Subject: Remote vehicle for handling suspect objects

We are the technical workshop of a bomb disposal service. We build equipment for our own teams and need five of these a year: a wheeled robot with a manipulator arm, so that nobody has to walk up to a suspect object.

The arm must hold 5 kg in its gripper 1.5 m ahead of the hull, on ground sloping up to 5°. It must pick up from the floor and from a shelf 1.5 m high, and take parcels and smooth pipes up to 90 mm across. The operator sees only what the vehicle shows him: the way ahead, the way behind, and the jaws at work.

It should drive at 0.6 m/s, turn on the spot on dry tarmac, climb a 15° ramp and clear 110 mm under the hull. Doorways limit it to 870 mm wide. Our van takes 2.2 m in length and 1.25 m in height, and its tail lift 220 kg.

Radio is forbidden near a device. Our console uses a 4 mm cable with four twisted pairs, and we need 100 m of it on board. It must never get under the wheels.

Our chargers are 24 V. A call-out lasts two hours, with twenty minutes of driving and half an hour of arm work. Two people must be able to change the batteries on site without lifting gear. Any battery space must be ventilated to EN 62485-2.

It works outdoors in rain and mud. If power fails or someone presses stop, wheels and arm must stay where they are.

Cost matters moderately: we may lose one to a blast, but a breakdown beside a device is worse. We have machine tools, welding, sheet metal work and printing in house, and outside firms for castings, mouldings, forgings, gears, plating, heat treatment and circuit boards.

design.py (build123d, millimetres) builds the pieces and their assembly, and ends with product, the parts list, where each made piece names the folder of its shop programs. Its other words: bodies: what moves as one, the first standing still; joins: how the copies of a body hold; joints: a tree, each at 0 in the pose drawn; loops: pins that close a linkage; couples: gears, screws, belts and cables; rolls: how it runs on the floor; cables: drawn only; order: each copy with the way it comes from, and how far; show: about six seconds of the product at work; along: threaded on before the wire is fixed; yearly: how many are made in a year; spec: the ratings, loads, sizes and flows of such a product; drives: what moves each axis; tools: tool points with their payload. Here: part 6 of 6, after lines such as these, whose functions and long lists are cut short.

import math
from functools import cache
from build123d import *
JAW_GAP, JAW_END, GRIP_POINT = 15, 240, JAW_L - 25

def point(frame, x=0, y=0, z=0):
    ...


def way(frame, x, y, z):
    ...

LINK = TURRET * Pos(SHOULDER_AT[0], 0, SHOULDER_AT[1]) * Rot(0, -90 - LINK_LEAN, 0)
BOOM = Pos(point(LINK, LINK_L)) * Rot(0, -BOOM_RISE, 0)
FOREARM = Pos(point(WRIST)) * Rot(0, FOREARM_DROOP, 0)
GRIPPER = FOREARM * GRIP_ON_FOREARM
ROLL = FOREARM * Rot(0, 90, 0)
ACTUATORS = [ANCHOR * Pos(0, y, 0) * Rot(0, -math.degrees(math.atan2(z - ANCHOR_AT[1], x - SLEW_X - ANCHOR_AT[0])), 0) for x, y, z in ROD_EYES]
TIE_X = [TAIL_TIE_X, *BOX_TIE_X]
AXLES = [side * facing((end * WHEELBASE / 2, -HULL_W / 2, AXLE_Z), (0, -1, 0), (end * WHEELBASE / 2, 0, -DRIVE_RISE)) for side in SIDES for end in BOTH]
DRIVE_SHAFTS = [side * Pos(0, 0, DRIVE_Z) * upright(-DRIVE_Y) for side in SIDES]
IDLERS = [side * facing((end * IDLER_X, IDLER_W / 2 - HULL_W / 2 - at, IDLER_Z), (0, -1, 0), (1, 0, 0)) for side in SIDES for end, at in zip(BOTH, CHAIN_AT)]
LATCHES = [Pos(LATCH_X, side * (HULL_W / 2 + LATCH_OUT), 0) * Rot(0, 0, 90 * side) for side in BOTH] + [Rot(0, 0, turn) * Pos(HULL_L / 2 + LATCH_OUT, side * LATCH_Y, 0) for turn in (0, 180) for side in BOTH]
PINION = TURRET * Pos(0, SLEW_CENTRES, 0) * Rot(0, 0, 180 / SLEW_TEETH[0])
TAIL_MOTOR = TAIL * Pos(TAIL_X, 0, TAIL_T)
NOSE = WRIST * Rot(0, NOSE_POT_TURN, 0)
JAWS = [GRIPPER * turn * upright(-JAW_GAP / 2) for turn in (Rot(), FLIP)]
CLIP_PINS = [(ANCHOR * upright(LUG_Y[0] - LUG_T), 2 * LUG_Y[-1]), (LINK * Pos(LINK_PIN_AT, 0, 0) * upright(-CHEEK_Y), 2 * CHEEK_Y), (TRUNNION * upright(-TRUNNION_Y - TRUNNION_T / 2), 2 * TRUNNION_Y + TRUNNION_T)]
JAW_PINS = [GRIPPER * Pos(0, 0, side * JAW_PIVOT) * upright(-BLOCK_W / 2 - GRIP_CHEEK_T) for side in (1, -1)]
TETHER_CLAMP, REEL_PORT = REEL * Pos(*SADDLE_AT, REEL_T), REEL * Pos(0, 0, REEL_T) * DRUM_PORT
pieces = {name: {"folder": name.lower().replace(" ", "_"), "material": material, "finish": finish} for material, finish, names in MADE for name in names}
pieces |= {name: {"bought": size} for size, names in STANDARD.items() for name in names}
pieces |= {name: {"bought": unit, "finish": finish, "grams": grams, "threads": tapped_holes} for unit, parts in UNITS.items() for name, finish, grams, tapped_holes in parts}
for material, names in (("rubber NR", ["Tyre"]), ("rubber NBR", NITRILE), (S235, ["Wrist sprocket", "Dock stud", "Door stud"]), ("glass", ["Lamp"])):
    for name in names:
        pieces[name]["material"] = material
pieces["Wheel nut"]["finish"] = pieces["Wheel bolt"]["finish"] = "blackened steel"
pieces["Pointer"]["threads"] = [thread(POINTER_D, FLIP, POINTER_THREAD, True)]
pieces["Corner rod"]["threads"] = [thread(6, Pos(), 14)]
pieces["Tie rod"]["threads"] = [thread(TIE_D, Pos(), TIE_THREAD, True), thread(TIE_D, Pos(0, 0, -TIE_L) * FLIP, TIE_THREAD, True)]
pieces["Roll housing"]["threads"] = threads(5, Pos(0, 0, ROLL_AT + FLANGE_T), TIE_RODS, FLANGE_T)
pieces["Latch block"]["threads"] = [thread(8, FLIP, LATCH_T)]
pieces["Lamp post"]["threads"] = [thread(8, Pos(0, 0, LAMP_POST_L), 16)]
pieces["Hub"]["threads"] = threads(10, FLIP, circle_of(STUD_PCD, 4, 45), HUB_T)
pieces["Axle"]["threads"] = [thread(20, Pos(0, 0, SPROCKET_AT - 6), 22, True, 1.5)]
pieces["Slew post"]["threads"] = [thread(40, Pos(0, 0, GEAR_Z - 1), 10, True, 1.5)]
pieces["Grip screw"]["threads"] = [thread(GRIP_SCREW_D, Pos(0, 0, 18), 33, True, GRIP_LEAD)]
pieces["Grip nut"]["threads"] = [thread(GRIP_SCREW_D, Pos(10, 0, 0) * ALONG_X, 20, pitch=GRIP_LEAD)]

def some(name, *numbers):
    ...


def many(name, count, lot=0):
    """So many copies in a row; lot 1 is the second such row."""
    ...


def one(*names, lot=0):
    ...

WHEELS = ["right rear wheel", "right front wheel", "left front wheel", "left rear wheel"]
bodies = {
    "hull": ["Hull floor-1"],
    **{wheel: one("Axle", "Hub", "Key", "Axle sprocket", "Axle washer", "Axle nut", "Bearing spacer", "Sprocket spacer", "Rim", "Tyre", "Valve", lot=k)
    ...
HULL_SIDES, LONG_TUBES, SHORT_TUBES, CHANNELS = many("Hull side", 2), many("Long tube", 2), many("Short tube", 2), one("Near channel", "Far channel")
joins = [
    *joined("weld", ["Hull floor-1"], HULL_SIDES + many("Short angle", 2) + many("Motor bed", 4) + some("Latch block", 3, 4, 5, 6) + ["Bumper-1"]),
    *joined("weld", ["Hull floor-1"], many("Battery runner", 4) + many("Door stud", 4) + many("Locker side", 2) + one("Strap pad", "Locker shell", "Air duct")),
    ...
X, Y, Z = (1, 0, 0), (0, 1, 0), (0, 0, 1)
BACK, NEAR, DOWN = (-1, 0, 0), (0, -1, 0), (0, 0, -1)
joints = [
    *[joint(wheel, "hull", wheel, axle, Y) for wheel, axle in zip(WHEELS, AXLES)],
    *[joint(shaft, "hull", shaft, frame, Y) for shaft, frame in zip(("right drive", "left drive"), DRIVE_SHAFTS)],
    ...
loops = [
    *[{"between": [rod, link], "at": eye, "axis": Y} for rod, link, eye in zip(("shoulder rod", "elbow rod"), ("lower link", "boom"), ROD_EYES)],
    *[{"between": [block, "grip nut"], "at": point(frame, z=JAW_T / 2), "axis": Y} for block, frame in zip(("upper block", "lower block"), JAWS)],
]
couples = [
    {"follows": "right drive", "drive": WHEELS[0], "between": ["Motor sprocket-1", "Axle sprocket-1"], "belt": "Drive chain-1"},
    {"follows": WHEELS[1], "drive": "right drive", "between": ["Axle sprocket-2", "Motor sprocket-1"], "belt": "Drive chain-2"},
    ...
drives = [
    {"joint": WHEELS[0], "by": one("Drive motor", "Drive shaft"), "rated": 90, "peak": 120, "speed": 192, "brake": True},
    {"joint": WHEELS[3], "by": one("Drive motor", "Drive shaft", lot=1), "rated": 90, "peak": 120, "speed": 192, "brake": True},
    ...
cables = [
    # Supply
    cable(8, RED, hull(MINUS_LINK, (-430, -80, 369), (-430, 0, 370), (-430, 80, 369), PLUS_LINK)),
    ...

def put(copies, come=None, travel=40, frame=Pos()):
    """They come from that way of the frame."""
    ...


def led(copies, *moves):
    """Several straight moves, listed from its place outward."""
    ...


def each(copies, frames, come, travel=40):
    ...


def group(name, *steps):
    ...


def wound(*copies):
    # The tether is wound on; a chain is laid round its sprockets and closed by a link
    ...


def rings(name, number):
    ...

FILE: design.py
def axle_steps(k):
    axle, lot = AXLES[k], lambda name: one(name, lot=k)
    away = [(math.copysign(70, axle.position.X), 0, 0), (0, 0, 300)]
    out = lambda inward: [way(axle, 0, 0, -inward), (0, 0, 30), *away]
    return [
        group(f"housing {k + 1}", put(lot("Axle housing")), put(rings("Axle bearing", 2 * k + 2), Z, 40, axle), put(lot("Lip seal"), Z, 20, axle),
              put(lot("Bearing spacer"), DOWN, 60, axle), put(rings("Axle bearing", 2 * k + 1), DOWN, 30, axle), put(lot("Housing seal"), Z, 60, axle)),
        led(f"@housing {k + 1}", way(axle, 0, 0, -62), (0, 0, 30), way(axle, 0, 0, -28), *away), put(many("Housing bolt", 4, k), Z, 60, axle),
        group(f"axle {k + 1}", put(lot("Axle")), put(lot("Hub"), Z, 30, axle), put(many("Wheel bolt", 4, k), DOWN, 40, axle)),
        put(f"@axle {k + 1}", Z, 140, axle), led(lot("Sprocket spacer"), *out(64)), put(lot("Key"), X, 20, axle),
        *[led(lot(name), *out(inward)) for name, inward in (("Axle sprocket", 60), ("Axle washer", 32), ("Axle nut", 30))],
    ]


def idler_steps(k):
    idler = IDLERS[k]
    out = [way(idler, 0, 0, -60), (0, 0, 300)]
    return [
        group(f"roller {k + 1}", put(one("Idler stub", lot=k)), *[put(one(name, lot=k), DOWN, 30, idler) for name in ("Idler roller", "Idler spacer")]),
        led(f"@roller {k + 1}", (0, 0, 80), *out), *[led(one(name, lot=k), *out) for name in ("Idler washer", "Idler bolt")],
    ]


def motor_steps(k):
    shaft = DRIVE_SHAFTS[k]
    return [
        group(f"drive {k + 1}", put(one("Drive motor", "Drive shaft", lot=k)), put(one("Motor sprocket", lot=k), Z, 40, shaft), put(one("Sprocket set screw", lot=k), NEAR, 40, shaft)),
        led(f"@drive {k + 1}", (0, 0, 20), way(shaft, 0, 0, -30), (-80, 0, 0), (0, 0, 500)), put(many("Foot screw", 4, k), Z, 30),
    ]


def guard_steps(k):
    side = Y if k > 1 else NEAR
    return [
        group(f"guard {k + 1}", put(one("Mudguard", lot=k)), put(many("Guard lug", 2, k), DOWN)),
        put(f"@guard {k + 1}", side, 120), led(many("Guard screw", 2, k), (0, -50 * side[1], 0), (-70 if k % 2 else 70, 0, 0), (0, 0, 120)),
    ]


def jaw_steps(k):
    jaw = JAWS[k]
    return [put(one("Jaw", lot=k)), put(one("Jaw sleeve", lot=k), DOWN, 30, jaw), *[put(one(name, lot=k), NEAR, 30, jaw) for name in ("Jaw pad", "Pad lining")], put(many("Pad screw", 2, k), Z, 30, jaw)]


OUT = [NEAR, Y]
hull_steps = [
    # Hull: weld, then fit the running gear
    put("Hull floor-1"), put(many("Motor bed", 4) + many("Battery runner", 4) + ["Strap pad-1"], Z, 320), put(many("Floor rib", 2), Z, 320), put(many("Idler bracket", 4), Z, 320), put("Bumper-1", X),
    group("locker", put("Locker shell-1"), put("Strap stop-1", BACK, 260), put("Air duct-1", X), *[put(f"Locker side-{k + 1}", OUT[k]) for k in range(2)]), put("@locker", Z, 320), put(many("Door stud", 4), BACK),
    *[step for k in range(2) for step in (group(f"side {k + 1}", put(one("Hull side", lot=k)), put(one("Rear axle stay", "Front axle stay", lot=k), OUT[1 - k])), put(f"@side {k + 1}", OUT[k]))],
    put(many("Shelf bearer", 2), Z, 150),
    put(many("Long angle", 2), Z, 60), put(many("Short angle", 2), Z, 60), put(many("Lid seat", 8) + many("Corner gusset", 2), Z), *each(many("Latch block", 6), LATCHES, X),
    *[led(bolt, (0, 0, -80), way(latch, 80, 0, 0)) for bolt, latch in zip(many("Latch bolt", 6), LATCHES)],
    *[led(nuts, (0, 0, -10), (inward, 0, 0), (0, 0, 160)) for nuts, inward in ((many("Shelf nut", 2), 50), (many("Shelf nut", 8)[2:], -50))], put("Floor bung-1", DOWN),
    *[step for k in range(4) for step in guard_steps(k)],
    *[put(f"Corner block-{k + 1}", OUT[k]) for k in range(2)], *[led(many("Corner screw", 2, k), (0, -50 * OUT[k][1], 0), (-80, 0, 0), (0, 0, 160)) for k in range(2)],
    put(many("Corner rod", 2), X, 100), *[led(f"Rod screw-{k + 1}", (0, 0, 11), (0, 60 * OUT[k][1], 0)) for k in range(2)],
    put(many("Rod collar", 2), X, 80), put(many("Rod screw", 2, 1), Z),
    group("pointer", put("Pointer-1"), put("Pointer barb-1", X), put("Pointer nut-1", BACK)), put("@pointer", X), put("Upright plate-1", X), put("Plate screw-1", X, 150),
    *[step for k in range(4) for step in axle_steps(k) + idler_steps(k)], *motor_steps(0), *motor_steps(1), wound(*many("Drive chain", 4)),
    *[step for k in range(4) for step in (put(one("Rim", "Tyre", "Valve", lot=k), Z, 120, AXLES[k]), put(many("Wheel nut", 4, k), Z, 70, AXLES[k]))],
    # Supply and boards
    put(one("Stop contacts", "Isolator", "Charging terminals"), X, 60), put(one("Stop button", "Isolator key", "Charging socket"), BACK),
    put(many("Bulkhead stud", 2), X), put(many("Bulkhead nut", 2), BACK, 280), put(many("Battery pad", 4), BACK, 280),
    group("shelf", put("Shelf-1"), put(many("Standoff", 16) + many("Cover nut", 8) + many("Switchgear nut", 8) + many("Sink nut", 8) + many("Slot trim", 4) + ["Port trim-1"], DOWN, 20),
          *[put(many(name, 8), Z) for name in ("Thermal pad", "Wheel MOSFET", "Sink screw")],
          put(many("Drive board", 2) + one("Command board", "Arm board"), Z), put(many("Board screw", 16), Z),
          put(one("Main fuse", "Fuse block", "Contactor", "Lid switch"), Z, 80), put(many("Switchgear screw", 8), Z, 80)),
    put("@shelf", Z, 130), put(many("Shelf screw", 4), Z, 110), put(many("Dock socket", 2), Z, 110), put(many("Dock screw", 4), Z, 110),
    # The hull's leads are plugged in before the covers go on
    put(many("Board cover", 4), Z, 110), put(many("Cover screw", 8), Z, 110), put("Gasket-1", Z),
]
# Lid and arm are built and wired on trestles, and go onto the hull by the lifting eyes
lid_steps = [
    # Turret on its bearings
    group("turret", put("Turntable-1"), put("Slew post-1", DOWN), put(some("Turret lug", 2, 3), Z), put(some("Turret lug", 1, 4), Z), put("Shoulder sleeve-1", NEAR, 180),
          put("Slew stop-3", DOWN)),
    group("slew", put("Slew housing-1"), put("Base seal-1", Z), put("Arm base-1", Z), put(many("Slew housing screw", 6), Z), put(many("Slew stop", 2), Z),
          put(rings("Slew bearing", 1), Z), put(rings("Slew bearing", 2), DOWN), put("Slew seal-1", Z), put(many("Base bolt", 8), Z), put("@turret", Z, 160)),
    group("slew drive", put("Slew plate-1"), put(one("Slew motor", "Slew motor shaft"), Z, 70), put(many("Slew plate screw", 4, 1), DOWN, 60),
          put("Slew pinion-1", DOWN, 60), put("Pinion set screw-1", NEAR, 30, PINION)),
    group("inner flange", put("Reel flange-1"), put(many("Tether clamp nut", 2), NEAR)),
    group("reel", put("Reel axle-1"), put("@inner flange", NEAR, 80), put("Reel drum-1", Y, 100), put("Reel flange-2", Y), put("Reel grommet-1", DOWN, 80, REEL_PORT),
          put("Tether clamp-1", Y, 90), put(many("Tether clamp screw", 2), Y, 90), wound("Tether-1")),
    # Lid
    put("Deck-1"), put(one("Arm pad", "Coaming") + many("Scupper", 6), Z), put(LONG_TUBES, Z), put(SHORT_TUBES, Z), put(many("Deck rib", 2), Z), *each(many("Latch ear", 6), LATCHES, X),
    put(many("Lid pin", 2) + many("Lifting eye", 3), Z, 90), put(many("Dock stud", 4), DOWN),
    put(one("Mast", "Lamp post", "Reel stand") + many("Guide arm", 2), Z), put("Guide tube-1", BACK, 340), put("Guide eye-1", BACK), put("Platform-1", Z), put("Mast stay-1", NEAR, 80),
    group("hatch", put("Hatch-1"), put("Hatch seal-1", DOWN)), put("@hatch", Z), put(many("Hatch screw", 3), Z), put(many("Gland", 3), Z), put(many("Gland nut", 3), DOWN),
    put("Junction box-1", Z), put(many("Junction screw", 2), DOWN), put("Conduit gland-1", Z), put("Conduit nut-1", DOWN),
    put(many("Dock plug", 2), DOWN), put(many("Dock nut", 4), DOWN, 60), put("Guide plug-1", BACK), put(["Guide plug-2", "Guide bush-1"], X),
    put("@slew", Z, 320), put(many("Base nut", 8), DOWN), put("Key-5", X, 20), put("@slew drive", DOWN, 80), put(many("Slew plate screw", 4), DOWN, 60),
    put("Slew gear-1", DOWN, 60), put("Slew locknut-1", DOWN),
    put(one("Reel motor", "Reel output"), Y), put(many("Reel motor screw", 4), NEAR), put("@reel", Y, 80), put("Reel set screw-1", X, 140), put("Slip ring coupling-1", NEAR),
    put(one("Slip ring", "Slip ring rotor"), NEAR), put(many("Slip ring screw", 2), NEAR), put("Post bung-1", Z, 25),
    # Lower link and the actuators
    group("lower link", put("Link spine-1"), put("Cross tube-1", NEAR, 140), put("Inner plate-1", NEAR, 80), put("Inner plate-2", Y, 80), put("Elbow sleeve-1", NEAR, 80),
          put("Link back-1", Z, 40, LINK), put("Link foot-1", BACK, 40, LINK),
          *[put(f"{name}-{k + 1}", OUT[k]) for name in ("Link cheek", "Shoulder boss") for k in range(2)], put("Pivot bush-1", Y), put("Pivot bush-2", NEAR),
          put(many("Loom clip", 2), NEAR), put(many("Loom clip screw", 2), NEAR), put("Cable clip-3", Y), put("Cable clip screw-3", Y),
          put("Foot grommet-1", BACK, 20, LINK), put("Cable clip nut-3", DOWN, 30, LINK), put("Cable clip-4", Z, 20, LINK), put("Cable clip screw-4", Z, 30, LINK)),

    put("@lower link", X, 200, LINK), put("Shoulder pin-1", NEAR, 230), put("Pivot set screw-1", Z, 60),
    put("Potentiometer coupling-1", Y, 30), put(one("Potentiometer", "Potentiometer shaft"), Y, 30), put(many("Potentiometer screw", 2), Y, 30),
    group("shoulder actuator", put(one("Shoulder actuator", "Shoulder rod", "Actuator cover")), put(many("Actuator cover screw", 2), NEAR)),
    put("@shoulder actuator", DOWN, 150, ACTUATORS[0]), put("Link pin-1", NEAR, 200), put("E-clip-2", BACK, 30, CLIP_PINS[1][0]),
    put(one("Elbow actuator", "Elbow rod"), DOWN, 150, ACTUATORS[1]), put("Anchor pin-1", NEAR, 180), put("E-clip-1", BACK, 30, CLIP_PINS[0][0]),
    # Boom
    group("tail drive", put("Tail housing-1"), put(one("Tail motor", "Tail shaft"), NEAR, 80), put(many("Tail motor screw", 4), Y, 60), put("Tail sprocket-1", Y), put("Tail set screw-1", NEAR, 40, TAIL_MOTOR)),
    group("near channel", put("Near channel-1"), put(one("Elbow boss", "Trunnion backing", "Bearing cup"), Y), put("Elbow doubler-1", Y)),
    group("far channel", put("Far channel-1"), put(one("Elbow boss", "Trunnion backing", "Bearing cup", lot=1), NEAR), put("Elbow doubler-2", NEAR)),
    group("boom", put("@near channel"), put(many("Boom diaphragm", 2), Y), put("@far channel", Y), put("Belly plate-1", DOWN, 40, BOOM), put(many("Boom tie", len(TIE_X)), Z, 40, BOOM),
          led(some("Belly grommet", 5, 6), way(BOOM, -50, 0, 0), way(BOOM, 0, 0, 80)),
          put(many("Tail nut", 4), Y), put("Pivot bush-3", Y), put("Pivot bush-4", NEAR), put(rings("Wrist bearing", 1), Y), put(rings("Wrist bearing", 2), NEAR), put("Cup plug-1", NEAR),
          put(many("Switch block", 2), NEAR), put(many("Elbow switch", 2), NEAR, 30), put(many("Switch screw", 4), Y),
          led(many("Cable clip nut", 2), way(BOOM, 0, 0, -8), (0, 50, 0), way(BOOM, 0, 0, 80)), put(many("Cable clip", 2), Z, 20, BOOM), put(many("Cable clip screw", 2), Z, 30, BOOM),
          put(many("Trunnion block", 2), Z, 40, BOOM), put(many("Trunnion screw", 4), Z, 60, BOOM), put("Chain shoe-1", Y), put(many("Shoe screw", 2), DOWN, 30, BOOM),
          put(many("Cable clamp", 3), NEAR, 30), put(many("Clamp screw", 3), Y, 20), put("@tail drive", NEAR, 60), put(many("Tail screw", 4), NEAR, 120)),
    put("@boom", Z, 150, BOOM), put("Elbow pin-1", Y, 180), put("Pivot set screw-2", X, 100, LINK),
    put("Potentiometer coupling-2", NEAR), put(one("Potentiometer", "Potentiometer shaft", lot=1), NEAR), put(many("Potentiometer screw", 2, 1), NEAR),
    put("Load pin-1", NEAR, 140), put("Load pin screw-1", NEAR), put("E-clip-3", BACK, 30, CLIP_PINS[2][0]),
    # Gripper and forearm
    group("upper jaw", *jaw_steps(0), group("work light", put("Studded block-1"), put("Infrared lamp-1", DOWN, 30, JAWS[0])), put("@work light", Z, 30, JAWS[0]), put(many("Studded block screw", 2), DOWN, 40, JAWS[0])),
    group("lower jaw", *jaw_steps(1)),
    group("gripper", put("Gripper block-1"), put("Roll shaft-1", DOWN, 60, ROLL), put("Neck pin-1", NEAR, 50),
          put(rings("Thrust bearing", 1), BACK, 40, GRIPPER), put("Grip screw-1", BACK, 100, GRIPPER), put(rings("Back bearing", 1), BACK, 30, GRIPPER), put("Thrust cap-1", BACK, 30, GRIPPER),
          put(one("Grip motor", "Grip output"), BACK, 30, GRIPPER), put(many("Grip motor screw", 4), BACK, 80, GRIPPER),
          put("Grip nut-1", X, 40, GRIPPER), put("@upper jaw", NEAR, 60), put("@lower jaw", Y, 60), *[put(f"{name}-{k + 1}", OUT[k]) for name in ("Slide block", "Gripper cheek") for k in range(2)],
          *[put(many("Cheek screw", 3, k), OUT[k]) for k in range(2)], put(many("Jaw pin", 2), NEAR, 70), put("Jaw clip-1", BACK, 15, JAW_PINS[0]), put("Jaw clip-2", BACK, 15, JAW_PINS[1]),
          put("Gripper cover-1", Z, 40, GRIPPER), put(many("Gripper cover screw", 2), Z, 30, GRIPPER)),
    group("roll drive", put("Roll collar-1"), put(one("Roll motor", "Roll output"), DOWN, 30, ROLL), put(many("Roll motor screw", 4), Z, 30, ROLL)),
    group("yoke", put("Yoke hub-1"), put("Yoke link-1", NEAR), put("Yoke link-2", Y), put("Wrist sprocket-1", NEAR), put("Yoke flange-1", Z, 30, ROLL)),
    group("forearm", put("Roll housing-1"), put(rings("Arm bearing", 1), DOWN, 30, ROLL), put(rings("Arm bearing", 2), Z, 30, ROLL), put("@gripper", Z, 80, ROLL), put("E-clip-4", BACK, 50, ROLL),
          put("@roll drive", DOWN, 30, ROLL), put("Forearm tube-1", DOWN, 200, ROLL), put("Forearm band-1", DOWN, 120, ROLL),
          put(many("Tie rod", 4), DOWN, 200, ROLL), put("@yoke", DOWN, 60, ROLL), put(many("Tie nut", 4), DOWN, 30, ROLL)),
    put("@forearm", X, 120, BOOM), put("Wrist shaft-1", Y, 140), put("Yoke set screw-1", BACK, 70, FOREARM), wound("Boom chain-1"),
    # Cameras and lamp
    put(many("Belly grommet", 4), DOWN, 20, BOOM), put("Camera-1", DOWN, 40, BOOM), put(many("Belly screw", 2), Z, 130, BOOM), put("Belly hood-1", DOWN, 80, BOOM), put(many("Hood screw", 2), Y, 30),
    group("nose camera", put("Nose hood-1"), put("Nose grommet-1", BACK, 20, NOSE), put("Camera-2", Y, 80), put("Nose bracket-1", BACK, 30, NOSE), put(many("Bracket screw", 2), BACK, 30, NOSE), put("Nose lid-1", Y), put(many("Hood screw", 2, 1), Y)),
    put("@nose camera", Y), put("Potentiometer coupling-3", Y), put(one("Potentiometer", "Potentiometer shaft", lot=2), Y), put(many("Nose screw", 2), Y),
    put(one("Pan motor", "Pan shaft"), Z), put(many("Pan screw", 4), DOWN, 30), put("Camera pedestal-1", Z, 50), put("Pedestal set screw-1", X),
    group("rear camera", put("Rear base-1"), put("Rear grommet-1", DOWN, 20), put("Camera-3", Z), put(some("Rear base screw", 4, 5), DOWN)),
    put("@rear camera", Z, 30), put(many("Rear base screw", 3), Z, 70), put("Rear hood-1", Z, 70), put(many("Hood screw", 2, 2), Z, 20),
    group("lamp", put(one("Lamp housing", "Lamp")), put("Lamp nut-1", DOWN)), put("@lamp", Z),
]
# The batteries slide in through the rear wall, with the lid on
battery_steps = [
    group("left battery", put("Battery-2"), put("Battery pad-5", NEAR)), put("@left battery", BACK, 280), put("Battery-1", BACK, 280),
    group("strap", put("Battery strap-1"), put("Strap rubber-1", DOWN)), put("@strap", BACK, 280),
    group("strap rod", put("Strap rod-1"), put("Strap nut-1", Z, 20)), led("@strap rod", (0, 0, 8), (-60, 0, 0)),
    group("door", put("Locker door-1"), put(many("Door pad", 2), X)), put("@door", BACK), put(many("Door nut", 4), BACK),
]
order = [*hull_steps, group("lid", *lid_steps), put("@lid", Z, 160), put(many("Wing nut", 6), Z), *battery_steps]

product = {
    "name": "Wheeled bomb disposal robot",
    "yearly": 5,
    "pieces": pieces, "bodies": bodies, "joins": joins, "joints": joints, "loops": loops, "couples": couples, "drives": drives, "cables": cables, "order": order,
    "rolls": {"along": X, "wheels": [[wheel, f"Tyre-{k + 1}"] for k, wheel in enumerate(WHEELS)]},
    # With its payload it tips at 26 degrees as it stands here, and at 12 degrees or 0.21 g at full reach, with the link upright.
    # Load-moment limit: the load pin weighs what the jaws hold or pull on, with 126 N a kilogram at full reach. From it, the tilt sensor and the potentiometers
    # the controller stops every move that lifts or reaches out when 5 degrees remain, and still lets the arm set down or draw in.
    # While less than 15 degrees remain, it holds the wheels to 0.2 m/s and 0.05 g, in driving and in braking
    "tools": [{"on": "Jaw pad-1", "at": point(GRIPPER, GRIP_POINT), "payload_kg": 5}],
    "show": [
        {"move": {"roll": 300, "reel": 145}, "seconds": 1},
        {"move": {"shoulder": 35, "elbow": 30, "forearm pitch": 20, "grip": 680}, "seconds": 1.5},
        {"move": {"grip": 200}, "seconds": 0.5},
        {"move": {"elbow": 60, "slew": 45, "camera pan": 40}, "seconds": 1.5},
        {"move": {"wrist roll": 90}, "seconds": 1},
    ],
    "spec": {"grams": 166000, "volts": 24},
}
